Prosthetic workshops fit artificial legs to adults who walk every day, on ramps, steps and rough pavements. On a fixed ankle these wearers are pushed forward at every heel strike and lean back on slopes. They need a prosthetic foot with an electronically controlled ankle. It should settle to the ground under load, hold firm for standing and push-off, and give back part of the energy of each step. With a flat battery it must still be safe to walk on.

The workshop orders it from a catalogue and mounts it with hand tools. The wearer charges it from a USB supply.

The top carries the standard four-sided pyramid adapter: 16 mm across the top, 12 mm high, faces leaning 14°, on a dome of 25 mm radius. Its receiver is 36 mm across, has four M8 set screws, and holds a 30 mm shin tube. The foot goes into a left footshell of size 27, with room inside for 258 x 82 mm.

The maker builds limb components in a small machining and moulding shop. It runs single-cavity tools only, and one technician assembles each ankle by hand.

| Target | Value |
|---|---|
| Wearer | up to 100 kg |
| Moment held at the ankle, both ways | 155 N m |
| Ankle travel | at least 15° each way |
| Receiver tilt for alignment | 7° each way |
| Time between charges | 72 h at 5,000 steps a day |
| Mass without footshell | 1.3 kg at most |
| Sole to top of adapter | 185 mm at most |
| Ankle, across / front to back | 75 / 120 mm at most |
| Surroundings | rain splash and street grit |
| Volume | 1,200 a year |

## Design

**What a step asks of the ankle**

A 100 kg wearer weighs 981 N. The 155 N m is that weight standing 158 mm ahead of the ankle, on the forefoot. For heel strike I take 1,250 N, about 1.3 times body weight. The ankle has to hold these loads, give way on command, and lock when the current fails.

**Drive the joint or only release it**

A motor that swept 17° in 0.2 s against 155 N m would deliver about 230 W. Even 10 J a step, at 5,000 steps a day for three days, is 42 Wh, or roughly 200 g of cells. The wearer's weight can move the joint instead, and electronics need only decide when it may move. I choose oil and shut-off valves. The price is that nothing moves the foot in the air: it swings toe-up until the next heel strike sets it down.

**Two pistons against one base**

One double-acting cylinder would need a rod through its end. A 20 mm bore with a 9 mm rod leaves 250 mm², which is 409 bar at 215 N m, over the 400 bar of the seals. Two plain 20 mm pistons, one ahead of the pivot and one behind, each only push, and one holds each direction.

Their arm is 21 mm. An arm of 25 mm would lower the pressure but lengthen the ankle by 8 mm, to 117 of the 120 mm allowed. At mid-travel 155 N m is 155 / 0.021 = 7.4 kN, or 235 bar. At 17°, with the rod leaning, the arm shrinks to 19.9 mm, so the worst case is 7.8 kN and 248 bar.

Phosphor bronze push rods join base and pistons. Each eye is 10 mm wide on a 12 mm pin, so it bears 7,800 / 120 = 65 MPa. The rods lean 2° at most, which keeps side load on the pistons under 5%. The pistons are 420 stainless, turned, hardened and ground, and two acetal guide rings keep each off its bore. At full stroke a crown stops about 0.4 mm under the roof.

The body is milled from 7075-T6, and every oil way is drilled straight, from an outer face or up through a bore. The pivot pin is clamped in the base and turns in two bronze bushes in the body's ears. Sloping faces on the base land flat on the body at 17°.

**A valve that is also the fuse**

A spool leaks past its clearance, and a standing wearer would sink. A pointed pin on a seat doesn't leak in that way. Each chamber has one, held shut by a 4.1 N spring on a 0.4 mm seat. Oil lifts it at 4.1 / 0.126 mm² = 325 bar. That is 215 N m at mid-travel and 203 at the ends, so the valve protects its own chamber. Without current both springs shut, and the wearer stands on a plain spring foot. But it locks at whatever angle it has, and a toe left down would trip the wearer. So when the cell falls to 3.3 V, the controller beeps and, on the next step, shuts both valves as the ankle passes its standing angle. They stay shut until the cell is charged. If the current fails before that step, a toe left down can still trip the wearer. So a flat battery isn't shown to be safe: the main board needs a reserve that works the valves for one more step.

A bought pull solenoid lifts each pin by 0.2 mm. It is rated at 5.7 N with 0.68 A. The seat is the restrictor too: at 40 N m I estimate 90° a second, still to be tested.

Beyond the seats lies a common gallery, and a check valve refills each chamber from it. A spring-loaded piston of 14 mm takes up the oil's expansion: 3.5 mm of travel is 0.54 ml, with 0.7 ml in reserve.

**Springs folded into a short foot**

The heel touches the ground only about 17 mm behind the main bolts, so a leaf running straight back would hardly bend. I run a short leaf forward under the base and screw the heel spring to its front end. That gives the heel spring about 115 mm from its screws to the ground.

The three leaves are carbon and epoxy prepreg. Steel of equal stiffness would weigh about four times as much. The forefoot leaf tapers from 7 to 2.7 mm. Its weakest section is at the slit's end hole, 39 mm wide and 6.45 thick: 113 N m / 271 mm³ = 417 MPa, against 900 for the laminate. That leaves out the notch at the hole's edge, which can double it, so the edge must be worked out and the leaf thickened there if need be. The slit lets the two sides follow a sideways slope. The forefoot and heel leaves are cured to shape so that the fibres follow it, and the flat one is routed from plate.

Two M8 bolts hold the stack to the base. The toe load pries over the base's nose, 40 mm ahead of them: 141 N m / 0.040 m = 3.5 kN, or 1.8 kN a bolt. The base is grade 5 titanium, forged close to shape, then milled and reamed.

The base spring, a moulded polyester elastomer, forms the sole. Its pockets catch the leaf ends and widen toward their mouths, so that the mould's cores can leave.

**Sensing and power, all above the hinge**

A magnet in the pivot pin's end faces a Hall chip on the body. Eight foil gauges sit under the four beams that carry the pyramid, one bridge for each bending plane. The pyramid is 420 stainless, turned, milled and hardened. Every board is on the shin, so no cable crosses the joint. Short leads with plugs join the main board to the sensors, solenoids and cell, and the button board stacks onto it.

The valves take 52 mAh a day, with each open for 0.1 s a step, and I allow 40 mAh for the rest. The 330 mAh cell gives about 300 above its cut-off, so 300 / 92 x 24 = 78 h.

**Keeping grit out of a joint that moves**

A soft silicone cover has folds front and back that open and close as the ankle tilts. Its neck catches under a barb on the moulded PC-ABS rim. A 1 mm rubber seal on the rim's floor grips the base by 0.2 mm all round. A tethered plug shuts the USB port. The cap lifts up the tube to free the receiver's screws.

**Assembly by one technician**

1. Bushes and check valves are pressed into the body.
2. Each valve is shimmed and trimmed on the bench, then pushed in as a cartridge held by one screw.
3. The compensator, pistons, base and pins follow.
4. Oil goes in at the side with the other ports under vacuum, and the ankle is stroked until it runs clear of air.
5. The wired pyramid, boards and shell go on, then rim, leaves, base spring, cover, plug and cap.

For service, the cap is pushed up the shin tube, and the tube comes off with it. Then the plug and cover pull off, and four screws free the shell with its cell.

**Check against the brief**

- Wearer of 100 kg: to be tested. The leaves need fatigue trials; I estimate 490 MPa in the heel spring.
- 155 N m both ways: to be tested. The oil holds it, with 248 bar against 325. The pyramid's neck sees an estimated 200 MPa while the receiver bears on the dome too, but 570 if the head takes the whole moment, close to the 600 that its steel bears at every step, and 790 at 215 N m, which is past it. A break there drops the wearer, so the dome's share must be worked out, a stronger steel chosen if it's too small, and the pyramid must pass a fatigue trial before release. Round its cam pins the base works at an estimated 230 MPa, and at 215 N m the same sum reaches 280. Grade 2 titanium would yield at 275, so the base is of grade 5, which yields at over 800 but is slower to mill.
- Travel: met, 17° each way. A raised shoe heel uses some of it: 20 mm takes about 7°.
- Receiver tilt: met. At 7° the receiver's edge is still 2 mm above the flange.
- 72 h: to be tested; 78 h on paper with a new cell. One that has lost a tenth gives 70 h, so the cell must grow or the draw fall.
- Mass: missed, at about 1.42 kg. The steel pyramid is part of the excess. To lose 0.12 kg, body and base must be milled thinner where they carry little, and their stresses worked out again.
- Sole to top of adapter: met, 166 of 185 mm.
- Ankle: met, 65 of 75 mm across and 109 of 120 front to back over the buttons.
- Footshell: met, 253 x 77 mm in 258 x 82.
- Energy given back: not shown. The leaves' bending and losses must be worked out, then measured.
- Splash and grit: to be tested.
- 1,200 a year: to be tested. Single-cavity moulds and one forging die are enough, but the bench time for setting valves and wiring gauges isn't known yet.

One more point is open: a valve trimmed up by its full 1 N leaves the solenoid only 0.6 N in hand to open on a low cell, and 0.1 N to hold. Each cartridge must still be seen to do both on the bench, at the cell's cut-off voltage. One that can't needs a stronger solenoid.

**Not yet in the model that follows**

- Thinner body and base: the release waits for these, or for the buyer to accept 1.42 kg, and that answer isn't in yet.
- The reserve for one more step.
- The boards' chips, switches, lamp and USB socket.

design.py (build123d, millimetres) builds the pieces and their assembly, and ends with product, the parts list, where each made piece names the folder of its shop programs. Its other words: bodies: what moves as one, the first standing still; joins: how the copies of a body hold; joints: a tree, each at 0 in the pose drawn; after: joints that move first; holds_by: the pair that keeps a setting, or hand, or load; stops: copies that meet at the end of a range; loops: pins that close a linkage; springs: their two ends; cables: drawn only; order: each copy with the way it comes from, and how far; show: about six seconds of the product at work; slings: cloth or cord fast to two bodies; in_place: wound, tied or threaded where it sits; carries: the load of its use; yearly: how many are made in a year; spec: the ratings, loads, sizes and flows of such a product; turn: leaves its place by turning; drives: what moves each axis; tools: tool points with their payload; tolerances: datums, sizes and fits that matter, by piece. Part 1 of 3:

FILE: design.py
import math
from functools import cache

from build123d import *

# A left foot of size 27: the toe points to -y, the outer side is +x, the shin's axis is x = y = 0.

# ---------------------------------------------------------------- axes
PIVOT_Z = 75
SWING = 17  # degrees each way
CAM_ARM = 21
STROKE = CAM_ARM * math.sin(math.radians(SWING))  # of each piston, each way
VALVE_STROKE = 0.2  # half the seat's diameter opens it fully
STORE_ROOM, STORE_RESERVE = 3.5, 4.5  # the compensator's travel as the oil warms, and as it cools or is lost

# ---------------------------------------------------------------- carbon leaves: y runs along the stack, z = 0 is the seam under the forefoot spring
STACK_Z, STACK_SLOPE = 41.3, 11
STACK = Location((0, 0, STACK_Z), (STACK_SLOPE, 0, 0))
LEAF_HALF, LEAF_T, LEAF_END, LEAF_END_HALF = 21.5, 7, 37, 17.5
TOE_END, TOE_T, TAPER_FROM = -167, 2.7, -25
SLIT_W, SLIT_HOLE_D, SLIT_HOLE_Y, FORK_HALF = 2, 4, -43, 6.5
SHORT_LEAF_FRONT = -88
LEAF_REAR = [(LEAF_HALF, 8, 60), (LEAF_END_HALF, LEAF_END, 4)]
SHORT_LEAF_PLAN = [(LEAF_HALF, SHORT_LEAF_FRONT, 3), *LEAF_REAR, *((-x, y, r) for x, y, r in LEAF_REAR[::-1]), (-LEAF_HALF, SHORT_LEAF_FRONT, 3)]
FOREFOOT_PLAN = [(-LEAF_HALF, -139, 30), (-17.5, -156, 20), (-11, TOE_END, 1.5), (-FORK_HALF, TOE_END, 1.5), (-FORK_HALF, -128, 8), (-SLIT_W / 2, -119, 8), (-SLIT_W / 2, -110, 0),
                 (SLIT_W / 2, -110, 0), (SLIT_W / 2, -119, 8), (FORK_HALF, -128, 8), (FORK_HALF, TOE_END, 1.5), (17.5, TOE_END, 4), (LEAF_HALF, -148, 40)]
HEEL_FRONT_PLAN = [(LEAF_HALF, SHORT_LEAF_FRONT, 3), (LEAF_HALF, 70, 0), (-LEAF_HALF, 70, 0), (-LEAF_HALF, SHORT_LEAF_FRONT, 3)]
HEEL_T, HEEL_END_T, HEEL_END_HALF = 6, 3, 14.5
HEEL_BEND_Y, HEEL_BEND_R, HEEL_BEND, HEEL_TAIL = -53, 100, 22.5, 69  # flat, then an arc of so many degrees, then straight
HEEL_TOP, LEAF_DRAFT = -14, 1  # the level at which the heel spring's edges start to lean in
BOLT_X, BOLT_Y, BOLT_HOLE_D = 10, 26.5, 8.5
MID_X, MID_Y, MID_SCREW_L = 10, -72, 12
DOWEL_D, DOWEL_Y, DOWEL_L, DOWEL_IN = 5, -4.5, 24, 6.5
PLATE_L, PLATE_W, PLATE_T = 35, 15, 1.5
NUT_D, NUT_L, NUT_FLANGE_D, NUT_FLANGE_T, NUT_GRIP = 12, 6.5, 16, 3, 0.08
NUT_NOSE_D, NUT_NOSE_TO, MID_HOLE_D = 10, 10, 10.2  # the nose locates the heel spring

# ---------------------------------------------------------------- base spring: (y, z) of sole and top, (x, y, radius) of the plan
SOLE = [(-200, 15.4), (-186, 10.3), (-172, 6.2), (-150, 2), (-122, 0.1), (-96, 0.3), (-70, 2.7), (-47, 5.9), (-21, 8), (0, 6.6), (20, 3), (43, 0.1), (68, 2.4)]
TREAD = [(-200, 22.8), (-186, 18.4), (-172, 14.8), (-150, 10.9), (-134, 9), (-127, 8.3), (-123, 6.9), (-119, 5.5), (-112, 5), (-96, 5.2), (-70, 7.5), (-47, 10.7), (-21, 12.9),
         (0, 11.8), (20, 8.7), (43, 6.7), (68, 8.9)]
SOLE_PLAN = [(3, -193, 2.5), (20, -182, 30), (34.5, -157, 50), (32, -121, 40), (25.5, -90, 80), (25, -24, 150), (22.5, 12, 150), (22.5, 60.5, 13), (-22.5, 60.5, 13), (-22.5, 12, 150),
             (-25, -24, 150), (-25.5, -78, 60), (-43, -120, 45), (-43.5, -165, 80), (-39.5, -192, 3), (-29, -192, 3), (-28, -165, 3), (-20, -165, 3), (-10.5, -193, 2.5),
             (-3, -193, 2.5), (-3, -127, 2.5), (3, -127, 2.5)]
SOLE_EDGE_R, CREST_R, DRAFT = 1.6, 1.8, 1.5
INSTEP_PLAN, INSTEP_Z, INSTEP_LEAN = [(29, -127.7, 8), (27, -110, 0), (-35.5, -110, 0), (-39.5, -127.7, 9)], 5.2, 20  # the step from the thick toes down to the midfoot
HOOD_SEAT, HOOD_ROOF = ((-173, 14.4), (-133, 8.4)), ((-168, 22.6), (-139, 25.6))  # two places (y, z) on each
HOOD_FLANK = [(-0.2, -1.05, 0), (-0.08, -1, 0), (0.05, -0.65, 0), (0.2, -0.22, 0), (0.42, 0, 0), (0.65, 0, 0.1), (0.85, 0, 0.6), (0.96, 0, 1.4), (1, 0, 2.4)]  # share of the height and of the flare; rounding
HOODS = [[(-3.9, -129.5, 0.6, 0, 3), (-3.9, -173.5, 3, 1.8, 4), (-13.8, -173.5, 1, 0.4, 4), (-23.5, -157, 1.5, 1.8, 15), (-25.6, -129.5, 6, 3, 3)],  # x, y; lean and flare of the side that follows; radius
         [(28.5, -130, 2, 1.8, 3), (27.8, -151, 2, 1.5, 30), (22, -173, 3, 1.5, 5), (3.9, -173, 0.6, 0, 4), (3.9, -130, 6, 3, 3)]]
HEEL_RIM = [(4.5, 25, 21.4, 59.4, 12.5), (10, 24.6, 21, 58.8, 12), (15.5, 23.4, 20, 57.4, 10.5), (21.5, 20.5, 16.8, 52.5, 6)]  # z, half width in front and behind, end, corner radius
HEEL_CREST = [(-36, 9.4), (-24, 12.4), (-10, 14.6), (8, 16.6), (24, 18.6), (38, 20.4), (50, 20.3), (62, 17.5)]
HEEL_ROOT = [(-36, 9), (-10, 9.6), (20, 6), (62, 5.2)]
HEEL_WELL = [(24, -40, 0), (15.6, 14, 100), (15.2, 46.7, 3)]  # its end is a lip that reaches 8 over the heel spring
POCKET_PLAY, POCKET_MOUTH, HEEL_POCKET = 0.1, -122, 13
TOE_POCKETS = [[(-22.1, POCKET_MOUTH), (-21.6, -140), (-17.7, -156.2), (-11.1, TOE_END - POCKET_PLAY), (-6.4, TOE_END - POCKET_PLAY), (-5.9, POCKET_MOUTH)],  # on the stack
               [(5.9, POCKET_MOUTH), (6.4, TOE_END - POCKET_PLAY), (17.6, TOE_END - POCKET_PLAY), (21.6, -148), (22, POCKET_MOUTH)]]
CORE_WALL, CORE_W, CORE_TOP = 3.5, 4.6, 7.5  # the thick places are cored from the sole and from the pockets' mouths
TOE_CORES = [(-17.8, -154), (-9.6, -171), (9.6, -171), (17, -170)]  # x, and the y that it reaches, on the stack
SOLE_CORES = [(-19.5, -152, -137), (-10.5, -152, -137), (10.5, -152, -137), (21, -152, -137)]  # x, from y, to y, on the stack
SOLE_RECESS = 3
SOLE_RECESSES = [[(6.3, -131, 2), (6.3, -183, 2), (14.5, -183, 4), (25, -172, 20), (30.3, -156, 30), (29, -131, 2)],  # on the stack
                 [(-6.3, -131, 2), (-38.5, -131, 3), (-39.8, -160, 50), (-38.7, -180, 2), (-31.6, -180, 2), (-31, -165.5, 5), (-17.8, -165.5, 5), (-11.5, -183, 1.5), (-6.3, -183, 1.5)]]

# ---------------------------------------------------------------- rim: z = 0 is its lower edge
RIM_Z, RIM_SLOPE = 55.8, 6
RIM = Location((0, 0, RIM_Z), (-RIM_SLOPE, 0, 0))
RIM_OVAL = (54, 50, 32.5, 2.15, 2.25)  # to the front, to the rear, to each side, fullness in front and behind
RIM_H, RIM_WALL, GROOVE_H, GROOVE_DEPTH = 5, 1.8, 3, 1.4
LIP_INSET, LIP_T, LIP_H, BARB, BARB_Z, NECK_GRIP = 4.3, 1.3, 11, 1.2, 9, 0.3  # the cover's neck catches under the lip's barb
RIM_SCREWS, RIM_BOSS_D, RIM_BOSS_H, RIM_SCREW_TOP = (-37, 40), 7, 8, 13  # the base lies on two bosses
WINDOW_FRONT, WINDOW_REAR, WINDOW_CORNER, CORNER_RUN_OUT, WINDOW_PLAY = -24.8, 31, 3, 0.7, 0.4  # the base's section where it passes the rim's floor
DUST_PLAN, DUST_T, DUST_GRIP = [(22, -29, 4), (22, 27, 8), (16.5, 35.3, 3)], 1, 0.2  # the seal on the floor that grips that section all round
LEAF_RELIEF = (37, 36, 0.6)  # room under the floor for the forefoot spring's rear edge: width, y of its end, depth
CHEEK_FRONT = -8

# ---------------------------------------------------------------- cover and cap: z, then the oval as for the rim
COVER_ROWS = [(RIM_Z + RIM_H + GROOVE_H, 53.4, 50, 32.7, 2.15, 2.25), (68, 51.6, 50.4, 32.7, 2.2, 2.2), (78, 46.6, 52, 32.3, 2.35, 2.1), (90, 43, 53.4, 32, 2.5, 2.1),
              (105, 40.4, 54, 32.2, 2.65, 2.15), (120, 39.4, 54.2, 32.2, 2.65, 2.15), (134, 39, 53.4, 32, 2.65, 2.1), (142, 38.8, 51, 31.9, 2.65, 2.1),
              (148, 38.3, 45, 31.7, 2.55, 2.15), (152, 36.6, 38, 31.2, 2.4, 2.15), (154.3, 33, 32.6, 30, 2.15, 2.05), (155, 29, 29, 28, 2, 2)]
COVER_TOP, COVER_WALL, BAND_DEPTH = 155, 2.1, 0.8
UPRIGHT_FROM, SHOULDER_FROM, HULL_SECTIONS = 90, 138, 26
WAVES = [[(-60, 104), (-41, 115), (-28, 121.3), (-17, 126.6), (-7, 131.3), (3, 133), (17, 129.5), (35, 114), (46, 108), (60, 103)],  # (y, z) of each band's upper and lower edge
         [(-60, 88), (-41, 104), (-32, 112), (-23, 119.5), (-13, 125.5), (1, 129), (17, 124.5), (30, 110), (41, 100), (60, 92)],
         [(-60, 72), (-42, 87), (-28, 99), (-18, 108.5), (-10, 116.5), (0, 119.8), (11, 114), (21, 97), (34, 87), (60, 81)],
         [(-60, 66.5), (-47, 70.5), (-35, 76.5), (-26, 87), (-15, 108), (-1, 115.8), (12, 107), (21, 85), (35, 65.5), (60, 60)]]
FOLDS = [(26, [(-56, 97), (-35.5, 84.5), (-40.5, 81.8), (-56, 69)], [(-52, 97), (-32, 85.6), (-32.8, 85.2), (-48, 71)]),  # the bellows: half width, (y, z) in the middle and at the sides
         (30, [(62, 88), (39, 76), (45, 66.5), (58, 55.5)], [(60, 90), (35, 77.5), (41, 67.5), (56, 55.5)])]
FOLD_ROOMS = [(26, [(-56, 99.5), (-33.2, 85.6), (-33.2, 83), (-39.3, 79.9), (-56, 66.2)], [(-52, 99.5), (-29.7, 86.8), (-29.7, 84.4), (-31.4, 83.5), (-48, 68)]),
              (30, [(62, 90.4), (36.8, 77.2), (36.8, 75.4), (43.4, 65.1), (58, 52.7)], [(60, 92.4), (32.8, 78.7), (32.8, 77), (39.4, 66.1), (56, 52.7)])]
RIB_T, RIB_FROM, RIB_H, RIB_GRIP, STUB_GRIP = 2, 131, 13, 0.5, 0.15
OVAL_Y, OVAL_Z, OVAL_W, OVAL_H, OVAL_EYE_D = -1.5, 99.5, 23, 25, 10
PLAQUE_Z, PLAQUE_W, PLAQUE_H, PLAQUE_DEPTH = 134, 46, 8, 0.3
MOUTH_D, COLLAR_D, BEAD, BEAD_H, CAP_WALL = 52, 54, 0.7, 1.6, 2  # the cap's bead catches under the edge of the cover's mouth
CAP_D, CAP_H, CAP_STEP_H, CAP_NECK_D, CAP_GAP, TUBE_D, TUBE_GRIP = 59, 29, 11, 35.5, 1, 30, 0.8  # the neck grips the standard 30 mm shin tube

# ---------------------------------------------------------------- ankle base: its origin is the pivot
PIVOT = Location((0, 0, PIVOT_Z))
BASE_HALF, LUG_HALF, LUG_FROM = 19, 15, 6.4  # the lugs start just over the dust seal, measured on the rim
NOSE_Y, NOSE_R, NOSE_HOLE_D = -13.5, 8, 10  # on the stack
PIN_D, CAM_D, LUG_TOP, TAIL_FROM, TAIL_HALF = 12, 12, 10.5, 33, 6
BODY_BOTTOM = 15  # the cylinder body's underside
LUG_END = 30
SLOT_HALF, SLOT_REACH, SLOT_FLOOR, SLOT_R = 5.2, 11, -9, 4.2  # the forks that take the push rods
PIN_END, PIN_FLAT, PIN_FLAT_W, MAGNET_D, MAGNET_T, MAGNET_ROOM = 23, 1, 5.2, 6, 2.5, (9, 2)
PIN_HEAD_D, PIN_HEAD, PIN_RELIEF, PIN_SLOT = 14.5, (-25, -23.2), (11.4, 1.2), (1.5, 0.8)  # from, to; diameter, width; width, depth
CAM_HEAD_T, CAM_END, CAM_GROOVE = 1.5, 17.8, (11, 15.2, 16.3)  # diameter, from, to: for a wire ring DIN 7993 A 12
BOLT_TAP, BOLT_DRILL, SET_SCREW_WAY = 11.5, 13.5, 9
UNDERSIDE = PIVOT.inverse() * STACK * Location((0, 0, LEAF_T), (180, 0, 0))  # the face that lies on the leaves, looking out
SET_SCREW_Y = (PIVOT_Z - STACK_Z) * math.sin(math.radians(STACK_SLOPE))
SET_SCREW_DEPTH = (PIVOT_Z - STACK_Z) * math.cos(math.radians(STACK_SLOPE)) - LEAF_T
PRESS, CAM_GRIP, RUN = 0.02, 0.01, 0.04  # interference of dowels and of cam pins, and running clearance, on the diameter

# ---------------------------------------------------------------- cylinder body, from the pivot
BODY_HALF, BODY_FRONT, BODY_REACH, BODY_TOP, WAIST_TOP = 25, 35, 34, 63, 37
BUSH_D, BUSH_L, BUSH_FLANGE_D, BUSH_FLANGE_T, BUSH_BORE, BUSH_GRIP = 15, 7, 18, 1, PIN_D + 0.05, 0.055  # pressing closes the bore by 0.03
END_PLAY = 0.2  # of the base between the bushes' flanges, before the ears are anodised
EAR_R, EAR_IN, EAR_ROOT_R = 12, LUG_HALF + BUSH_FLANGE_T + END_PLAY / 2, 2
BORE_D, LEAD_IN, ROOF, ROOF_R = 20, 0.45, 41, 2
# Push rods: 155 N m is 7.4 kN, which is 62 MPa in the eye and 79 on the ball. They lean 2 degrees at most.
ROD_L, ROD_D, ROD_ROOT_R, BALL_D, EYE_R, EYE_W, EYE_BORE, EYE_FOOT = 25.5, 9, 1.5, 12, 8.5, 10, 12.1, -7.8
# Pistons: z = 0 is the middle of the ball. They run on their two guide rings, 0.15 clear of the bore.
PISTON_D, PISTON_FOOT, PISTON_CROWN, CROWN_CHAMFER, GREASE_WELL = 19.7, -4.7, 9, 1.2, (5, 6.2)
SEAL_GROOVE, GUIDE_GROOVES = (15, 1.5, 3.7), [(16.9, -3.4, -0.9), (16.9, 4.8, 7.3)]  # diameter, from, to; to ISO 7425-1 and ISO 10766
BALL_RING_GROOVE, RING_WIRE = (13, -3.3, -2.2), 1  # for a wire ring DIN 7993 B 12; a pull on the rod wedges it outward into its groove
SOCKET_MOUTH_D, SOCKET_LEAD_IN = 12.5, 0.4  # the ring goes in past the seated ball, through a throat of 1.1
VALVE_Y, VALVE_Z, OIL_PORT_Y, PORT_D, GALLERY_X, GALLERY_D = 13, 50, 14.5, 2, -7.5, 5
VALVE_BORES = [(14, 9.7), (12, 4.8), (8.5, -1.4), (8, GALLERY_X)]  # diameter, and the x that it reaches
VALVE_LEAD_INS = [(d, wider, x) for (d, _), wider, x in zip(VALVE_BORES, (0.3, 0.3, 0.2, 0.2), (BODY_HALF, *(x for _, x in VALVE_BORES)))]  # bore, widening a side, x of its mouth
# Seat valves: a spring of 4.1 N shuts the 0.4 seat, and the oil lifts the pin against it at 325 bar, which is 215 N m at the ankle.
SLEEVE_D, SLEEVE_NOSE_D, SLEEVE_FROM, SLEEVE_SHOULDER, SLEEVE_TO = 8.5, 8, -5, 5.2, 8.5  # stepped, so that the nose's O-ring passes the port uncut
SLEEVE_GROOVES = [(6.4, -4.1, -1.7), (6.4, -0.9, 0.9), (6.9, 1.7, 4.1)]  # diameter, from, to: O-ring, oil, O-ring
SLEEVE_SEAL, BACKUP_T = 2.4, 1
SEAT_D, SEAT_Z, CHAMBER_D, FUNNEL, CROSS_HOLE_D, RETURN_D, RETURN_R = 0.4, 1.8, 4.4, 118, 1, 1, 1.6
CHAMBER_Z = SEAT_Z + (CHAMBER_D - SEAT_D) / 2 / math.tan(math.radians(FUNNEL / 2))
TIP_D, STEM_D, PIN_COLLAR_D, PIN_COLLAR_T, SHANK_D, SHANK_L = 0.2, 2, 4, 0.8, 3, 2.5
PLUNGER_D, PLUNGER_FROM, PLUNGER_TO, TUBE_BORE, FLUTE = 7, 9, 18, 7.1, (1.5, 1)
POLE = PLUNGER_TO + VALVE_STROKE
# Each cartridge is set on the bench. A graded shim on the sleeve's shoulder brings the lift within 0.02, and the trim screw's 0.6 each way gives 1 N, or 80 bar, more or less.
SHIM_D, SHIM_BORE, SHIM_T = 10, 7.2, 0.3
TRIM_FROM, TRIM_PITCH, TRIM_TRAVEL, TRIM_SEAL_BORE, TRIM_GROOVE, TRIM_SLOT = 19, 0.5, 0.6, 3.6, (2, 21.3, 22.6), 1
TRIM_STEPS = [(SHANK_D - 0.1, 20.8), (TRIM_SEAL_BORE - 0.06, 24), (5, 27)]  # diameter, and the z that it reaches: nose, land, thread
VALVE_SPRING_D, VALVE_WIRE, VALVE_SPRING_L = 2.8, 0.4, TRIM_FROM - PLUNGER_FROM - SHANK_L
COIL_OHMS, COIL_NOSE = 4, SLEEVE_SHOULDER + SHIM_T
COIL_FROM, COIL_SEAL, COIL_FLANGE_T, COIL_EAR, COIL_EAR_R, COIL_EAR_TURN = 10, 7.7, 2, 11, 3.5, 50
CHECK_X, CHECK_D, CHECK_L, CHECK_GRIP, CHECK_WAY_D = -5.5, 4, 6, 0.025, 2.5
# The compensator is charged to 2.5 bar at 20 C. It has 0.54 ml of room, which the oil fills at 120 C and 3.6 bar, and 0.7 ml of spare oil, down to 1 bar.
STORE_X, STORE_D, STORE_PLAY, STORE_PISTON_L, STORE_SPIGOT, STORE_GROOVE = -4.5, 14, 0.08, 6, (8, 2), (11.6, 2, 4)
STORE_SPRING_D, STORE_WIRE, STORE_WELL_D = 11, 1.3, 11.5
STORE_CAP_L, STORE_CAP_FLOOR, STORE_HEAD_D, STORE_HEAD_T, STORE_THREAD, STORE_KEY = 16, 4, 18, 1.5, 16, 5
STORE_CAP_STEPS, STORE_CAP_RELIEF = [(STORE_HEAD_D, STORE_HEAD_T), (STORE_THREAD, 12.5), (13.5, STORE_CAP_L)], (14.6, STORE_HEAD_T, 3.5)
STORE_Z = BODY_BOTTOM + STORE_CAP_L + STORE_ROOM
STORE_ROOF, STORE_SPRING_L = STORE_Z + STORE_PISTON_L + STORE_RESERVE, STORE_Z - BODY_BOTTOM - STORE_CAP_FLOOR
STORE_BORES = [(STORE_HEAD_D + 0.3, STORE_HEAD_T), (STORE_THREAD, 14), (STORE_THREAD - 1, 15.5), (STORE_D, STORE_ROOF - BODY_BOTTOM)]  # diameter, depth
SMALL_HOLE, SHELL_HOLE, COIL_HOLE = (2, 0.4, 3.8, 4.8), (2, 0.4, 5.8, 6.8), (3, 0.5, 7, 8)  # thread, pitch, tapped and drilled depth
FILL_THREAD, FILL_SEAT_D, FILL_SUNK, FILL_TAP, FILL_DRILL, GALLERY_END = 6, 11, 3.5, 6.5, 8, 22.5
BLEED_PORT, FILL_PORT = Location((GALLERY_X, FILL_SUNK - BODY_FRONT, VALVE_Z), (90, 0, 0)), Location((-BODY_HALF, 0, VALVE_Z), (0, -90, 0))  # the screws' seats, looking out
# Each cylinder is bled from its roof, and shut by a ball that a set screw presses onto the edge of the hole.
VENTS, VENT_HOLE, VENT_BALL_D, VENT_SCREW_L = [(7, -24.5), (7, 24.5)], (4, 0.7, 8.2, 9.4), 3, 6
VENT_SEAT = VENT_HOLE[3] + (VENT_HOLE[0] - VENT_HOLE[1] - PORT_D) / 2 / math.tan(math.radians(70))  # its depth, in the drill's point
VENT_BALL_Z = BODY_TOP - VENT_SEAT + math.sqrt(VENT_BALL_D ** 2 - PORT_D ** 2) / 2
BODY_PLAN = [(BODY_HALF, -BODY_FRONT, 17), (BODY_HALF, 21, 10), (20.3, BODY_REACH, 1)]
WAIST_PLAN = [(14, -BODY_FRONT, 14), (14, -14.5, 6.5), (BODY_HALF + 5, -14.5, 0)]  # the front cylinder stands free below the manifold, which holds its roof
FLANK_POCKET, FLANK_DEPTH = [(-9, 23, 4.5), (26, 23, 4.5), (26, 39, 4.5), (-9, 39, 4.5)], 9

# ---------------------------------------------------------------- pyramid transducer: z = 0 is the body's top
TOP = PIVOT * Pos(0, 0, BODY_TOP)
CELL_D, CELL_T, HUB_D, RING_BORE, SPIGOT_D, SPIGOT_H, BEAM_W, BEAM_T, MEMBRANE_T, BEAM_ROOT_R = 66, 6, 26, 41, 44, 1.5, 15, 5, 1, 0.5
CELL_SCREWS, CELL_HEAD_D, CELL_SUNK = [(x, y) for x in (-14, 14) for y in (-23.5, 23.5)], 9.6, 2.5
CELL_DOWEL_D, CELL_DOWEL_Y, CELL_DOWEL_DEPTH, CELL_HOLE_D, CELL_TAP, CELL_DRILL = 3, -27, 5, 5.5, 9.8, 12
# The standard four-sided pyramid adapter of modular limbs. A receiver of 36 across, tilted 7 degrees, stays 2 above the flange.
# Its leaning flats are 8 long, for M8 set screws whose points are 5.5 across and move 1 each way with the tilt.
PYRAMID_Z, PYRAMID_H, PYRAMID_W, PYRAMID_EDGE, PYRAMID_D, PYRAMID_LEAN, PYRAMID_FACE, ROOT_R = 16, 12, 16, 1, 21, 14, 8, 4
PYRAMID_LEAN_Z = PYRAMID_Z + PYRAMID_H - PYRAMID_EDGE
DOME_R, DOME_D, DOME_GAP, DOME_Z = 25, 36, 3, -7  # DOME_Z is its centre
FLANK = Location((PYRAMID_W / 2 + PYRAMID_EDGE, 0, PYRAMID_LEAN_Z), (0, PYRAMID_LEAN, 0))  # the upper edge of a leaning face, which is its plane x = 0
WINDOW_R, GAUGE_RADII, GAUGE_SIZE = (HUB_D + RING_BORE) / 4, (15.1, 19), (2, 4, 0.2)  # under each beam one gauge is stretched as the other is squeezed
GAUGE_ROOM, GAUGE_BOARD_D, GAUGE_SCREW_X, GAUGE_BOSS_D, GAUGE_WAY_W = 4.5, 28, 8.5, 5, 8

# ---------------------------------------------------------------- electronics, seen from behind with y up; z = 0 is the body's rear face
BACK = PIVOT * Plane((0, BODY_REACH, (BODY_BOTTOM + BODY_TOP) / 2), x_dir=(-1, 0, 0), z_dir=(0, 1, 0)).location
SIDE = PIVOT * Plane.YZ.offset(BODY_HALF).location
BOARD_T, BOARD_RELIEF, STANDOFF_H, STANDOFF_STUD = 1, 0.5, 7, 4
SHELL_W, SHELL_H, SHELL_R, SHELL_WALL, SHELL_BACK, SHELL_FOOT, SHELL_SEAT = 40, 48, 4.8, 1.5, 14, 1.15, 3
SHELL_OUTSIDE = [(21, 0, 0), (19.9, 5.8, 6), (15.5, 10.9, 20), (11.3, SHELL_BACK, 3)]  # (x, z, radius)
SHELL_INSIDE = [(19.5, 0, 0), (18.4, 5.25, 4.5), (14.45, 9.8, 18.5), (10.8, SHELL_BACK - SHELL_WALL, 1.5)]
SHELL_SCREWS = [(x, y) for x in (-15.2, 15.2) for y in (-19.5, 19.5)]
BOARD_SCREWS = [(x, y) for y in (-17.3, 17.3) for x in (-8.5, 8.5)]
MAIN_PLAN = [(11.4, -20.6, 1), (11.4, -15.6, 1.5), (16.6, -15.6, 1), (16.6, 15.6, 1), (11.4, 15.6, 1.5), (11.4, 20.6, 1)]
BUTTON_PLAN = [(13.3, 8.4, 1), (13.3, 15, 1), (11.3, 15, 0.6), (11.3, 21.8, 1)]
POST_R, SHELL_FOOT_D, LEAD_NOTCH_Y = 3.3, 4.2, 18.4
GASKET_T, GASKET_W, GROMMET_T, GROMMET_H, GROMMET_Y, TONGUE_L, SQUEEZE = 1.5, 3, 2, 3.25, (-6.5, 13.6), 4, 0.5
KEYPAD_SIZE, KEYPAD_T = (21, 5.4), 0.8
PORT_Y, PORT_W, PORT_H, PORT_R, FRAME_W, FRAME_TOP = 18, 11, 7, 2.5, 1.3, 15.5  # for a USB micro-B plug
PLUG_GRIP, PLUG_TOP, WING_SPAN, WING_T, STRAP_W, PLUG_PULL = 0.3, 21.3, 21, 1.4, 3, 10
TETHER_Y, TETHER_D, TETHER_BARB_D, TETHER_BARB_Z, TETHER_BARB_L = 26, 1.6, 2.8, 5.2, 2
BUTTON_X, BUTTON_Y, BUTTON_D, BUTTON_TOP, LAMP_D, LAMP_TOP = 5, 11, 4, 21.5, 2.5, 19.4  # the buttons stand 2 proud of the cover
SWITCH_H, SWITCH_GAP, NUB_D = 2.1, 0.1, 2.6
GUARD_SIZE, GUARD_TOP = (16.8, 6.8), [(8.5, 15.3, 0), (2.5, 17, 15)]  # (x, z, radius): it guides the buttons, 1 behind the cover
BATTERY_SIZE, BATTERY_Y, PAD_T, FOIL_T = (22.5, 27.5, 7.3), -7.5, 0.25, 0.25  # the pack at its largest, with its protection board
PAD_SIZE, FOIL_SIZE = (18, 25, 2), (23, 28, 2)  # width, height, radius
BATTERY_Z = SHELL_BACK - SHELL_WALL - PAD_T
ANGLE_PLAN, ANGLE_SCREWS = [(9, -7, 5), (9, 26, 1.5)], [(-5, 13), (5, 13)]
# JST SH sockets: ways, the middle of the mouth, the way that it faces
SOCKET_DEEP, SOCKET_H, PLUG_OUT, CORE_D, CORE_PITCH = 4.25, 2.9, 2, 0.55, 0.6
MAIN_SOCKETS = {"toe-down valve": (2, -13.5, 11, 180), "toe-up valve": (2, -13.5, 4, 180), "angle": (4, -13.5, -3.5, 180), "gauges": (5, 0, 13.6, 90), "battery": (3, 9.5, -9, 0)}
GAUGE_SOCKET, ANGLE_SOCKET, STACKER_AT = (5, 0, 8.5, 90), (4, 3, 21, 0), (8.9, 12.2)
BEEPER_AT, BEEPER_SIZE = (-4.4, -3.9), (4, 4, 2)
LEAD_Z, RECEPTACLE_H, GAUGE_PAD_R, GAUGE_PAD_TURN = BOARD_T + SOCKET_H / 2, 4.5, 11.8, 30


# ---------------------------------------------------------------- outlines that several pieces share
UP = (Align.CENTER, Align.CENTER, Align.MIN)
DOWN = (Align.CENTER, Align.CENTER, Align.MAX)
ACROSS_ALL = dict(amount=100, dir=(1, 0, 0))
FLIP = Rot(180, 0, 0)
WAYS = (-1, 1)  # front, rear


def rounded(corners, plane=Plane.XY):
    """A face through corners (x, y, radius)."""
    spots, bends = [Vector(c[0], c[1]) for c in corners], []
    for k, (here, corner) in enumerate(zip(spots, corners)):
        r = corner[2] if len(corner) > 2 else 0
        back, on = (spots[k - 1] - here).normalized(), (spots[(k + 1) % len(spots)] - here).normalized()
        half = math.radians(back.get_angle(on)) / 2
        bends.append((here + back * r / math.tan(half), here + (back + on).normalized() * (r / math.sin(half) - r), here + on * r / math.tan(half)) if r else (here, None, here))
    edges = []
    for (start, middle, end), following in zip(bends, bends[1:] + bends[:1]):
        if middle is not None:
            edges.append(Edge.make_three_point_arc(start, middle, end))
        if (following[0] - end).length > 1e-6:
            edges.append(Edge.make_line(end, following[0]))
    face = Face(Wire(edges))
    return plane * (face if face.normal_at().Z > 0 else -face)


def mirrored(half):
    """The corners of the +x side, followed by those of the -x side."""
    return [*half, *((-c[0], *c[1:]) for c in reversed(half))]


def between(upper, lower):
    """A face in the side view between two smooth lines (y, z), to be extruded across the whole foot."""
    a, b = (Edge.make_spline([Vector(-ACROSS_ALL["amount"] / 2, y, z) for y, z in line]) for line in (upper, lower))
    return Face(Wire([a, Edge.make_line(a @ 1, b @ 1), b, Edge.make_line(b @ 0, a @ 0)]))


def oval(front, rear, side, full_front, full_rear, inset=0, plane=Plane.XY):
    """The egg-shaped section of cover and rim; a fullness of 2 is an ellipse."""
    spots = []
    for k in range(24):
        turn = math.radians(15 * k)
        reach, full = (rear, full_rear) if k < 12 else (front, full_front)
        r = (abs(math.cos(turn)) ** full + abs(math.sin(turn)) ** full) ** (-1 / full)
        spots.append(Vector((side - inset) * r * math.cos(turn), (reach - inset) * r * math.sin(turn)))
    spots = spots[6:] + spots[:6]  # the seam lies at the back
    return plane * Face(Wire([Edge.make_spline(spots, periodic=True, parameters=list(range(25)))]))


@cache
def hull(inset, below=0):
    """The cover's smooth body, or what lies so far inside it. Its lowest sections lean with the rim."""
    rows = list(COVER_ROWS)
    steps = [math.hypot(b[0] - a[0], b[2] - a[2]) for a, b in zip(rows, rows[1:])]
    rates = [[(v - u) / h for u, v in zip(a, b)] for a, b, h in zip(rows, rows[1:], steps)]
    slopes = [rates[0], *([2 * p * q / (p + q) if p * q > 0 else 0 for p, q in zip(a, b)] for a, b in zip(rates, rates[1:])), rates[-1]]
    sections = []
    for n in range(HULL_SECTIONS):
        run, k = sum(steps) * n / (HULL_SECTIONS - 1), 0
        while k < len(steps) - 1 and run > steps[k]:
            run, k = run - steps[k], k + 1
        t, h = run / steps[k], steps[k]
        z, *shape = ((1 + 2 * t) * (1 - t) ** 2 * a + t * (1 - t) ** 2 * h * p + t * t * (3 - 2 * t) * b + t * t * (t - 1) * h * q
                     for a, b, p, q in zip(rows[k], rows[k + 1], slopes[k], slopes[k + 1]))
        lean = max(0, (UPRIGHT_FROM - z) / (UPRIGHT_FROM - rows[0][0]))
        shoulder = max(0, (z - SHOULDER_FROM) / (COVER_TOP - SHOULDER_FROM))
        place = Location((0, 0, z - inset * shoulder ** 2 - below * lean), (-RIM_SLOPE * lean, 0, 0))
        sections.append(oval(*shape, inset * (1 - shoulder ** 4 / 2), Plane(place)).outer_wire())
    return Solid.make_loft(sections)


def spun(corners):
    """The section (radius, z, corner radius) of a round piece."""
    return rounded(corners, Plane.XZ)


def band(inner, outer, start, end):
    """The ring that a groove takes out."""
    return Solid.revolve(spun([(inner / 2, start), (outer / 2, start), (outer / 2, end), (inner / 2, end)]), 360, Axis.Z)


def leaf_top(y):
    """The forefoot spring's thickness at y."""
    return LEAF_T + (TOE_T - LEAF_T) * max(0, (y - TAPER_FROM) / (TOE_END - TAPER_FROM))


def heel_side():
    """Corners (y, z, radius) of the heel spring from the side, on the stack."""
    down, lead = math.radians(HEEL_BEND), HEEL_BEND_R * math.tan(math.radians(HEEL_BEND / 2))
    along, under = Vector(math.cos(down), -math.sin(down)), Vector(-math.sin(down), -math.cos(down))
    knee = Vector(HEEL_BEND_Y + lead, -LEAF_T)
    end = knee + along * (lead + HEEL_TAIL)
    low_knee, low_end = knee + Vector(-0.5, -HEEL_T), end + under * HEEL_END_T
    return [(SHORT_LEAF_FRONT, -LEAF_T, 0), (knee.X, knee.Y, HEEL_BEND_R), (end.X, end.Y, 0), (low_end.X, low_end.Y, 0), (low_knee.X, low_knee.Y, HEEL_BEND_R + 5),
            (SHORT_LEAF_FRONT, -LEAF_T - HEEL_T, 0)]


def heel_plan():
    """Corners of the heel spring from above, with the stack turned to its slope."""
    end = (Rot(STACK_SLOPE, 0, 0) * Pos(0, *heel_side()[3][:2])).position.Y
    return mirrored([(LEAF_HALF, SHORT_LEAF_FRONT, 0), (LEAF_HALF, -44, 200), (HEEL_END_HALF, 24, 200), (HEEL_END_HALF, end, 2)])


def fold(half, middle, sides):
    """A crease of the bellows, which curves round the cover."""
    return Solid.make_loft([Wire.make_polygon([(x, y, z) for y, z in line]) for x, line in ((-half, sides), (0, middle), (half, sides))])


def on_stack(y, z):
    """A place (y, z) on the stack, as seen from the pivot."""
    spot = (PIVOT.inverse() * STACK * Pos(0, y, z)).position
    return spot.Y, spot.Z


def on_rim(y, z):
    """A place (y, z) on the rim, as seen from the pivot."""
    spot = (PIVOT.inverse() * RIM * Pos(0, y, z)).position
    return spot.Y, spot.Z


def blind(d, depth, point=140):
    """A drilled hole with its point, down from z = 0."""
    return Solid.revolve(spun([(0, 0), (d / 2, 0), (d / 2, -depth), (0, -depth - d / 2 / math.tan(math.radians(point / 2)))]), 360, Axis.Z)


def lead_in(d, wider):
    """A 30 degree mouth for a seal, up from z = 0 into a bore."""
    return Solid.make_cone(d / 2 + wider, d / 2, wider / math.tan(math.radians(30)))


def tapped(d, pitch, thread, drilled):
    """A blind tapped hole, down from z = 0."""
    core = (d - pitch) / 2
    return Solid.revolve(spun([(0, 0), (d / 2, 0), (d / 2, -thread), (core, -thread), (core, -drilled), (0, -drilled - core / math.tan(math.radians(70)))]), 360, Axis.Z)


# ---------------------------------------------------------------- the foot
def make_forefoot_spring():
    """Carbon and epoxy, cured to its taper with the short plies inside, and then routed."""
    with BuildPart() as leaf:
        with BuildSketch():
            add(rounded([*FOREFOOT_PLAN, *mirrored(LEAF_REAR)]))
            with Locations((0, SLIT_HOLE_Y)):
                Circle(SLIT_HOLE_D / 2, mode=Mode.SUBTRACT)
                Rectangle(SLIT_W, SLIT_HOLE_Y - TOE_END, align=(Align.CENTER, Align.MAX), mode=Mode.SUBTRACT)
        extrude(amount=LEAF_T)
        extrude(rounded([(TOE_END, TOE_T), (TAPER_FROM, LEAF_T), (TOE_END, LEAF_T)], Plane.YZ), amount=LEAF_HALF + 1, both=True, mode=Mode.SUBTRACT)
        with Locations((-BOLT_X, BOLT_Y), (BOLT_X, BOLT_Y)):
            Hole(BOLT_HOLE_D / 2)
        with Locations((0, DOWEL_Y)):
            Hole(DOWEL_D / 2 + 0.05)
    return leaf.part


def make_attachment_spring():
    """Carbon and epoxy, routed from a flat plate along its fibres."""
    with BuildPart() as leaf:
        extrude(rounded(SHORT_LEAF_PLAN), amount=-LEAF_T)
        with Locations((-BOLT_X, BOLT_Y), (BOLT_X, BOLT_Y)):
            Hole(BOLT_HOLE_D / 2)
        with Locations((0, DOWEL_Y)):
            Hole(DOWEL_D / 2 + 0.05)
        with Locations((-MID_X, MID_Y), (MID_X, MID_Y)):  # seats of the sleeve nuts
            CounterBoreHole(NUT_D / 2, NUT_FLANGE_D / 2 + 0.2, NUT_FLANGE_T + 0.2)
    return leaf.part


def heel_blank():
    """Carbon and epoxy, laid up and cured to its curve, so that the fibres run from the screws to the heel."""
    with BuildPart() as leaf:
        extrude(rounded(heel_side(), Plane.YZ), amount=LEAF_HALF + 1, both=True)
        extrude(rounded(heel_plan(), Plane(Rot(-STACK_SLOPE, 0, 0)).offset(HEEL_TOP)), amount=-25, taper=LEAF_DRAFT, mode=Mode.INTERSECT)
        extrude(rounded(HEEL_FRONT_PLAN), amount=-60, mode=Mode.INTERSECT)
    return leaf.part


def make_heel_spring():
    with BuildPart() as leaf:
        add(heel_blank())
        with Locations((-MID_X, MID_Y), (MID_X, MID_Y)):
            Hole(MID_HOLE_D / 2)
    return leaf.part


def hood(corners):
    """A toe pocket's outside: it flares into the tread, leans in, and rounds over into its roof."""
    sections = []
    for share, flare, rounding in HOOD_FLANK:
        sides = []
        for (x, y, lean, spread, _), following in zip(corners, corners[1:] + corners[:1]):
            way = Vector(following[0] - x, following[1] - y).normalized()
            sides.append((Vector(x, y) + Vector(way.Y, -way.X) * ((lean + 0.3) * share + spread * flare + rounding), way))
        spots = [a + u * (b - a).cross(v).Z / u.cross(v).Z for (a, u), (b, v) in zip(sides[-1:] + sides[:-1], sides)]
        (y0, z0), (y1, z1) = ([s + (t - s) * share for s, t in zip(*pair)] for pair in zip(HOOD_SEAT, HOOD_ROOF))
        slope = math.atan2(z1 - z0, y1 - y0)
        level = Plane((0, y0, z0), x_dir=(1, 0, 0), z_dir=(0, -math.sin(slope), math.cos(slope)))
        sections.append(rounded([(p.X, (p.Y - y0) / math.cos(slope), c[4] - rounding) for p, c in zip(spots, corners)], level).outer_wire())
    return Solid.make_loft(sections)


@cache
def base_spring_body():
    """The base spring before its pockets are cored."""
    horseshoes = [rounded(mirrored([(front, -34, 0), (rear, 14, 150), (rear, end, r)]), Plane.XY.offset(z)) for z, front, rear, end, r in HEEL_RIM]
    with BuildPart() as plate:
        extrude(rounded(SOLE_PLAN, Plane.XY.offset(-1)), amount=25, taper=DRAFT)
        extrude(between(TREAD, SOLE), mode=Mode.INTERSECT, **ACROSS_ALL)
        treads = plate.faces().filter_by(GeomType.EXTRUSION)
        fillet([e for f in treads for e in f.edges()], SOLE_EDGE_R)
        extrude(rounded(INSTEP_PLAN, Plane.XY.offset(INSTEP_Z)), amount=4, taper=-INSTEP_LEAN, mode=Mode.SUBTRACT)
    with BuildPart() as heel_rim:
        loft(horseshoes)
        extrude(between(HEEL_CREST, HEEL_ROOT), mode=Mode.INTERSECT, **ACROSS_ALL)
        crest = heel_rim.faces().filter_by(GeomType.EXTRUSION).sort_by(Axis.Z)[-1]
        fillet(crest.edges().sort_by(Axis.Y)[1:], CREST_R)
    with BuildPart() as heel_well:
        extrude(rounded(mirrored(HEEL_WELL), Plane.XY.offset(5)), amount=20, taper=-DRAFT)
        extrude(between([(y, z + 30) for y, z in SOLE], [(y, z - 0.3) for y, z in TREAD]), mode=Mode.INTERSECT, **ACROSS_ALL)
    with BuildPart() as spring:
        add(heel_rim.part)
        add(heel_well.part, mode=Mode.SUBTRACT)
        add(plate.part)
        add([hood(corners) for corners in HOODS])
    return spring.part


@cache
def toe_pockets():
    """The room that the forefoot spring's two tips take; it widens toward its mouth."""
    with BuildPart() as pockets:
        for tip in TOE_POCKETS:
            extrude(rounded(tip, Plane.XY.offset(-POCKET_PLAY)), amount=LEAF_T)
        side = [(TOE_END - 1, 0), (POCKET_MOUTH, -POCKET_PLAY), (POCKET_MOUTH, leaf_top(POCKET_MOUTH) + POCKET_PLAY), (TOE_END - 1, leaf_top(TOE_END - 1))]
        extrude(rounded(side, Plane.YZ), amount=30, both=True, mode=Mode.INTERSECT)
        for x, end in TOE_CORES:
            with BuildSketch(Plane.XZ.offset(-end)):
                with Locations((x, 1)):
                    RectangleRounded(CORE_W, CORE_TOP - 1, 1, align=(Align.CENTER, Align.MIN))
            extrude(amount=end - POCKET_MOUTH, taper=-0.6)
    return pockets.part.moved(STACK)


@cache
def heel_pocket():
    """The room under the heel rim's lip, which takes the heel spring's end."""
    end, low_end = (Vector(0, y, z) for y, z, _ in heel_side()[2:4])
    along = Vector(0, math.cos(math.radians(HEEL_BEND)), -math.sin(math.radians(HEEL_BEND)))
    floor = Plane(low_end + along * POCKET_PLAY, x_dir=(1, 0, 0), z_dir=-along)
    with BuildPart() as pocket:
        with BuildSketch(floor):
            Rectangle(2 * (HEEL_END_HALF + POCKET_PLAY), (end - low_end).length, align=(Align.CENTER, Align.MIN))
        extrude(amount=HEEL_POCKET, taper=-2.5)
    return pocket.part.moved(STACK)


@cache
def sole_cores():
    with BuildPart() as cores:
        for plan in SOLE_RECESSES:
            extrude(rounded(plan, Plane(STACK).offset(10)), amount=-40)
        extrude(between(*([(y, z + rise) for y, z in SOLE] for rise in (SOLE_RECESS, -SOLE_RECESS))), mode=Mode.INTERSECT, **ACROSS_ALL)
        with BuildSketch(Plane(STACK).offset(-CORE_WALL)):
            for x, start, end in SOLE_CORES:
                with Locations((x, (start + end) / 2)):
                    SlotOverall(end - start, CORE_W, rotation=90)
        extrude(amount=-15, taper=-DRAFT)
    return cores.part


def make_base_spring():
    """Hard polyester elastomer; its pockets catch the ends of the leaves."""
    with BuildPart() as spring:
        add(base_spring_body())
        add([toe_pockets(), heel_pocket(), sole_cores()], mode=Mode.SUBTRACT)
    return spring.part


def make_washer_plate():
    with BuildPart() as plate:
        with BuildSketch():
            SlotOverall(PLATE_L, PLATE_W)
            with Locations((-BOLT_X, 0), (BOLT_X, 0)):
                Circle(BOLT_HOLE_D / 2, mode=Mode.SUBTRACT)
        extrude(amount=PLATE_T)
    return plate.part


def make_sleeve_nut():  # its body is knurled against turning
    with BuildPart() as nut:
        Cylinder(NUT_FLANGE_D / 2, NUT_FLANGE_T, align=DOWN)
        for d, length in ((NUT_D + NUT_GRIP, NUT_L), (NUT_NOSE_D, NUT_NOSE_TO)):
            Cylinder(d / 2, length, align=DOWN)
            chamfer(nut.edges().sort_by(Axis.Z)[0], 0.3)
        Hole(4)  # M8
    return nut.part


def base_side():
    """The ankle base from the side: the nose that shows, a beak and a tail for the rim's screws, and a lug whose two slopes lie flat on the body at the ends of the swing."""
    front, rear = RIM_SCREWS
    swing = math.radians(SWING)
    crest, eaves = (BODY_BOTTOM - LUG_TOP * math.cos(swing)) / math.sin(swing), (BODY_BOTTOM - LUG_END * math.sin(swing)) / math.cos(swing)
    nose_y, nose_z = on_stack(NOSE_Y, LEAF_T + NOSE_R)
    leaf_top_on_rim = Plane(RIM.inverse() * STACK).offset(LEAF_T)
    heel = leaf_top_on_rim.intersect(Axis((0, WINDOW_REAR, 0), (0, 0, 1)))
    return [(*on_rim(WINDOW_REAR, heel.Z), 1), (*on_rim(WINDOW_REAR, RIM_BOSS_H), 3.5), (*on_rim(rear + 3.3, RIM_BOSS_H), 1), (*on_rim(rear + 3.3, RIM_SCREW_TOP), 1),
            (LUG_END, -7.5, 5.5), (LUG_END, eaves, 2), (crest, LUG_TOP, 3), (-crest, LUG_TOP, 3), (-LUG_END, eaves, 2),
            (-LUG_END, -3, 3.5), (*on_rim(front - 4, RIM_SCREW_TOP), 1), (*on_rim(front - 4, RIM_BOSS_H), 1),
            (nose_y - NOSE_R, on_rim(nose_y - NOSE_R - 1, RIM_BOSS_H)[1], 3.5),
            (nose_y - NOSE_R, nose_z - NOSE_R * math.tan(math.radians(45 + STACK_SLOPE / 2)), NOSE_R)]


def slot_plan(way):
    return mirrored([(SLOT_HALF, way * (CAM_ARM + end * SLOT_REACH), SLOT_R) for end in (-1, 1)])


def make_ankle_base():
    with BuildPart() as base:
        extrude(rounded(base_side(), Plane.YZ), amount=BASE_HALF, both=True)
        for side, outward in ((1, Align.MIN), (-1, Align.MAX)):
            with Locations(PIVOT.inverse() * RIM):
                with Locations((side * LUG_HALF, 0, LUG_FROM)):  # room for the body's ears
                    Box(10, 100, 40, align=(outward, Align.CENTER, Align.MIN), mode=Mode.SUBTRACT)
                with Locations(Location((side * BASE_HALF, WINDOW_REAR + CORNER_RUN_OUT), (0, 0, 45))):  # the rear corners leave the dust seal its land
                    Box(*[(WINDOW_CORNER + CORNER_RUN_OUT) * math.sqrt(2)] * 2, 4 * LUG_FROM, mode=Mode.SUBTRACT)
            with Locations((side * TAIL_HALF, TAIL_FROM, 0)):
                Box(20, 20, 80, align=(outward, Align.MIN, Align.CENTER), mode=Mode.SUBTRACT)
        with Locations(Plane.YZ):
            with Locations(on_stack(NOSE_Y, LEAF_T + NOSE_R)):
                Hole(NOSE_HOLE_D / 2)
            Hole(PIN_D / 2)
            with Locations((-CAM_ARM, 0), (CAM_ARM, 0)):
                Hole(CAM_D / 2)
        for side in (1, -1):
            with Locations(*(Location((side * LUG_HALF, y, 0), (0, -90 * side, 0)) for y in (-CAM_ARM, 0, CAM_ARM))):
                add(lead_in(PIN_D, 0.3), mode=Mode.SUBTRACT)
            extrude(rounded(slot_plan(side), Plane.XY.offset(SLOT_FLOOR)), amount=LUG_TOP - SLOT_FLOOR, mode=Mode.SUBTRACT)
        with Locations(UNDERSIDE):
            with Locations((-BOLT_X, -BOLT_Y), (BOLT_X, -BOLT_Y)):
                add(tapped(8, 1.25, BOLT_TAP, BOLT_DRILL), mode=Mode.SUBTRACT)
            with Locations((0, -DOWEL_Y)):
                add(blind(DOWEL_D - PRESS, DOWEL_IN + 1, 118), mode=Mode.SUBTRACT)
            with Locations((0, -SET_SCREW_Y)):
                Cylinder(2.5, SET_SCREW_DEPTH, align=DOWN, mode=Mode.SUBTRACT)  # M5
                add(blind(5.5, SET_SCREW_WAY, 118), mode=Mode.SUBTRACT)
        with Locations(*(PIVOT.inverse() * RIM * Pos(0, y, RIM_BOSS_H) for y in RIM_SCREWS)):
            Cylinder(1.5, 10, align=UP, mode=Mode.SUBTRACT)  # M3
    return base.part

def make_cam_pin():
    """Its head and a wire ring keep it in the base."""
    relief_d, relief_w = PIN_RELIEF
    with BuildPart() as pin:
        with Locations((0, 0, -LUG_HALF - CAM_HEAD_T)):
            Cylinder(PIN_HEAD_D / 2, CAM_HEAD_T, align=UP)
            Cylinder((CAM_D + CAM_GRIP) / 2, CAM_HEAD_T + LUG_HALF + CAM_END, align=UP)
        chamfer(pin.edges().filter_by(GeomType.CIRCLE).sort_by(Axis.Z)[-1], 0.5)
        add([band(d, PIN_HEAD_D, start, end) for d, start, end in (CAM_GROOVE, (relief_d, -LUG_HALF, relief_w - LUG_HALF))], mode=Mode.SUBTRACT)
    return pin.part


def make_pivot_pin():
    """Its head stops it short of the angle sensor; the slot in the head lies along the flat, and turns that to the set screw."""
    (start, shoulder), (relief_d, relief_w), (slot_w, slot_depth) = PIN_HEAD, PIN_RELIEF, PIN_SLOT
    with BuildPart() as pin:
        with Locations((0, 0, start)):
            Cylinder(PIN_HEAD_D / 2, shoulder - start, align=UP)
            Cylinder((PIN_D - 0.01) / 2, PIN_END - start, align=UP)
        ends = pin.edges().filter_by(GeomType.CIRCLE).sort_by(Axis.Z)
        chamfer([ends[0], ends[-1]], 0.5)
        add(band(relief_d, PIN_D + 1, shoulder, shoulder + relief_w), mode=Mode.SUBTRACT)
        with Locations((0, 0, start)):
            Box(slot_w, PIN_HEAD_D, slot_depth, align=UP, mode=Mode.SUBTRACT)
        with Locations((PIN_D / 2 - PIN_FLAT, 0)):  # for the set screw
            Box(2, PIN_D, PIN_FLAT_W, align=(Align.MIN, Align.CENTER, Align.CENTER), mode=Mode.SUBTRACT)
        with Locations((0, 0, PIN_END)):
            Cylinder(MAGNET_D / 2 + 0.05, MAGNET_T, align=DOWN, mode=Mode.SUBTRACT)
            Cylinder(MAGNET_ROOM[0] / 2, MAGNET_ROOM[1], align=DOWN, mode=Mode.SUBTRACT)  # air round the magnet, or the steel would take its field
    return pin.part


def window(play):
    """The base's section in the rim's floor, with so much room all round."""
    side, rear, corner = BASE_HALF + play, WINDOW_REAR + play, WINDOW_CORNER + play * (2 - math.sqrt(2))
    return mirrored([(side, WINDOW_FRONT - play, 0.5), (side, rear - corner, 1), (side - corner, rear, 1)])


def make_dust_seal():
    """Stuck on the rim's floor. Its edge grips the base, and the rim's screws wedge it under the roots of beak and tail; with the cover, it shuts the joint off from grit and splash."""
    with BuildPart() as seal:
        with BuildSketch():
            add(rounded(mirrored(DUST_PLAN)))
            add(rounded(window(-DUST_GRIP)), mode=Mode.SUBTRACT)
        extrude(amount=DUST_T)
    return seal.part


def make_rim():
    relief_w, relief_end, relief_depth = LEAF_RELIEF
    with BuildPart() as cheeks:
        for side in (1, -1):
            extrude(rounded([(side * (BASE_HALF + 0.5), CHEEK_FRONT, 0), (side * LEAF_HALF, CHEEK_FRONT, 1), (side * LEAF_HALF, 12, 0), (side * 21, 21, 0), (side * (BASE_HALF + 0.5), 21, 0)],
                            Plane.XY.offset(RIM_H - 1)), amount=-16, taper=1)
        split(bisect_by=Plane(RIM.inverse() * STACK).offset(LEAF_T), keep=Keep.TOP)
    with BuildPart() as rim:
        loft([oval(*RIM_OVAL, 0.35), oval(*RIM_OVAL, 0, Plane.XY.offset(RIM_H))])
        loft([oval(*RIM_OVAL, RIM_WALL), oval(*RIM_OVAL, RIM_WALL + 0.15, Plane.XY.offset(RIM_H - 2))], mode=Mode.SUBTRACT)
        extrude(oval(*RIM_OVAL, LIP_INSET, Plane.XY.offset(RIM_H)), amount=BARB_Z - RIM_H, dir=(0, 0, 1))
        loft([oval(*RIM_OVAL, LIP_INSET - BARB, Plane.XY.offset(BARB_Z)), oval(*RIM_OVAL, LIP_INSET + 0.1, Plane.XY.offset(LIP_H))])
        loft([oval(*RIM_OVAL, LIP_INSET + LIP_T + 0.15, Plane.XY.offset(RIM_H)), oval(*RIM_OVAL, LIP_INSET + LIP_T, Plane.XY.offset(LIP_H))], mode=Mode.SUBTRACT)
        add(cheeks.part)
        extrude(rounded(window(WINDOW_PLAY), Plane.XY.offset(RIM_H - 2)), amount=2, mode=Mode.SUBTRACT)
        with BuildSketch(Plane.XY.offset(RIM_H - 2)):
            with Locations((0, relief_end)):
                RectangleRounded(relief_w, relief_end / 2, 1, align=(Align.CENTER, Align.MAX))
        extrude(amount=relief_depth, mode=Mode.SUBTRACT)
        with Locations(*((0, y, RIM_H) for y in RIM_SCREWS)):
            Cone(RIM_BOSS_D / 2, RIM_BOSS_D / 2 - 0.1, RIM_BOSS_H - RIM_H, align=UP)
            Hole(1.7)
    return rim.part


def stub_holes(play):
    with BuildSketch() as holes:
        with Locations((-BUTTON_X, BUTTON_Y), (BUTTON_X, BUTTON_Y)):
            Circle(BUTTON_D / 2 + play)
        with Locations((0, BUTTON_Y)):
            Circle(LAMP_D / 2 + play)
    return holes.sketch


def cover_openings():
    """For the buttons, the lamp, the port's plug and its tether."""
    with BuildSketch() as openings:
        add(stub_holes(-STUB_GRIP))
        with Locations((0, PORT_Y)):
            RectangleRounded(PORT_W + 2 * FRAME_W, PORT_H + PLUG_GRIP, PORT_R)
        with Locations((0, TETHER_Y)):
            Circle(TETHER_D / 2 + 0.1)
    return openings.sketch


def make_cover():
    with BuildPart() as relief:
        extrude(between(*WAVES[:2]), **ACROSS_ALL)
        extrude(between(*WAVES[2:]), **ACROSS_ALL)
        with BuildSketch(Plane.YZ):
            with Locations((OVAL_Y, OVAL_Z)):
                Ellipse(OVAL_W / 2, OVAL_H / 2)
                Circle(OVAL_EYE_D / 2, mode=Mode.SUBTRACT)
        extrude(amount=40, both=True)
        add(hull(BAND_DEPTH, 1), mode=Mode.SUBTRACT)
    with BuildPart() as plaque:
        with BuildSketch(Plane.XZ.offset(20)):
            with Locations((0, PLAQUE_Z)):
                SlotOverall(PLAQUE_W, PLAQUE_H)
        extrude(amount=30)
        add(hull(PLAQUE_DEPTH), mode=Mode.SUBTRACT)
    with BuildPart() as room:
        add(hull(COVER_WALL, 1))
        add([fold(*crease) for crease in FOLD_ROOMS], mode=Mode.SUBTRACT)
        with Locations((0, 0, RIB_FROM)):  # three ribs grip the body
            for turn, face in ((0, BODY_HALF), (180, BODY_HALF), (-90, BODY_FRONT)):
                with Locations(Rot(0, 0, turn) * Pos(face - RIB_GRIP, 0)):
                    Box(10, RIB_T, RIB_H, align=(Align.MIN, Align.CENTER, Align.MIN), mode=Mode.SUBTRACT)
    with BuildPart() as cover:
        add(hull(0))
        add(relief.part, mode=Mode.SUBTRACT)
        add(plaque.part, mode=Mode.SUBTRACT)
        add([fold(*crease) for crease in FOLDS], mode=Mode.SUBTRACT)
        add(room.part, mode=Mode.SUBTRACT)
        with Locations((0, 0, COVER_TOP)):  # with the cap lifted, a key reaches the receiver's set screws over this soft edge
            Cylinder(MOUTH_D / 2, 4 * COVER_WALL, mode=Mode.SUBTRACT)
        with BuildSketch(Plane(RIM).offset(RIM_H)):  # the neck that grips the rim's lip
            add(oval(*RIM_OVAL, GROOVE_DEPTH))
            add(oval(*RIM_OVAL, LIP_INSET + NECK_GRIP), mode=Mode.SUBTRACT)
        extrude(amount=BARB_Z - RIM_H)
        with BuildSketch(Plane(BACK)):  # charging port, buttons and lamp
            add(cover_openings())
        extrude(amount=30, mode=Mode.SUBTRACT)
    return cover.part


def make_cap():
    neck, rim, bore, collar, mouth, catch = CAP_NECK_D / 2, CAP_D / 2, (TUBE_D - TUBE_GRIP) / 2, COLLAR_D / 2, MOUTH_D / 2, -CAP_GAP - COVER_WALL
    spigot = [(mouth - CAP_WALL, 0, 2), (mouth - CAP_WALL, catch - BEAD_H, 0), (mouth - 0.3, catch - BEAD_H, 0), (mouth + BEAD, catch, 0), (mouth, catch, 0), (mouth, -CAP_GAP, 0), (collar, -CAP_GAP, 0)]
    with BuildPart() as cap:
        revolve(spun([(collar, 0, 0), (rim, 0, 1), (rim - 1.3, CAP_STEP_H, 4), (neck + 0.3, CAP_STEP_H + 4, 8), (neck, CAP_H, 1.3), (bore, CAP_H, 1),
                      (bore, CAP_STEP_H + 2.4, 10), (collar - 1.3, CAP_STEP_H - 2, 2.5), (collar - 0.8, 3, 2), *spigot]), Axis.Z)
    return cap.part


# ---------------------------------------------------------------- the hydraulic ankle
def ear_plan(side):
    return [(side * EAR_IN, -EAR_R, 2), (side * (BODY_HALF + 5), -EAR_R, 0), (side * (BODY_HALF + 5), EAR_R, 0), (side * EAR_IN, EAR_R, 2)]


def waist_plan():
    """What stands below the manifold."""
    return mirrored([*WAIST_PLAN, (BODY_HALF + 5, BODY_REACH + 5, 0)])


def valve_place(way):
    """z runs out of the body along the valve, and x toward its screw."""
    return Location((0, way * VALVE_Y, VALVE_Z), (0, 90, -way * COIL_EAR_TURN))


def board_relief():
    """A shallow cross behind the main board, which leaves its screws their seats."""
    return mirrored([(5.8, -20.8, 3.2), (5.8, -14.4, 1), (16.8, -14.4, 3.2), (16.8, 14.4, 3.2), (5.8, 14.4, 1), (5.8, 20.8, 3.2)])
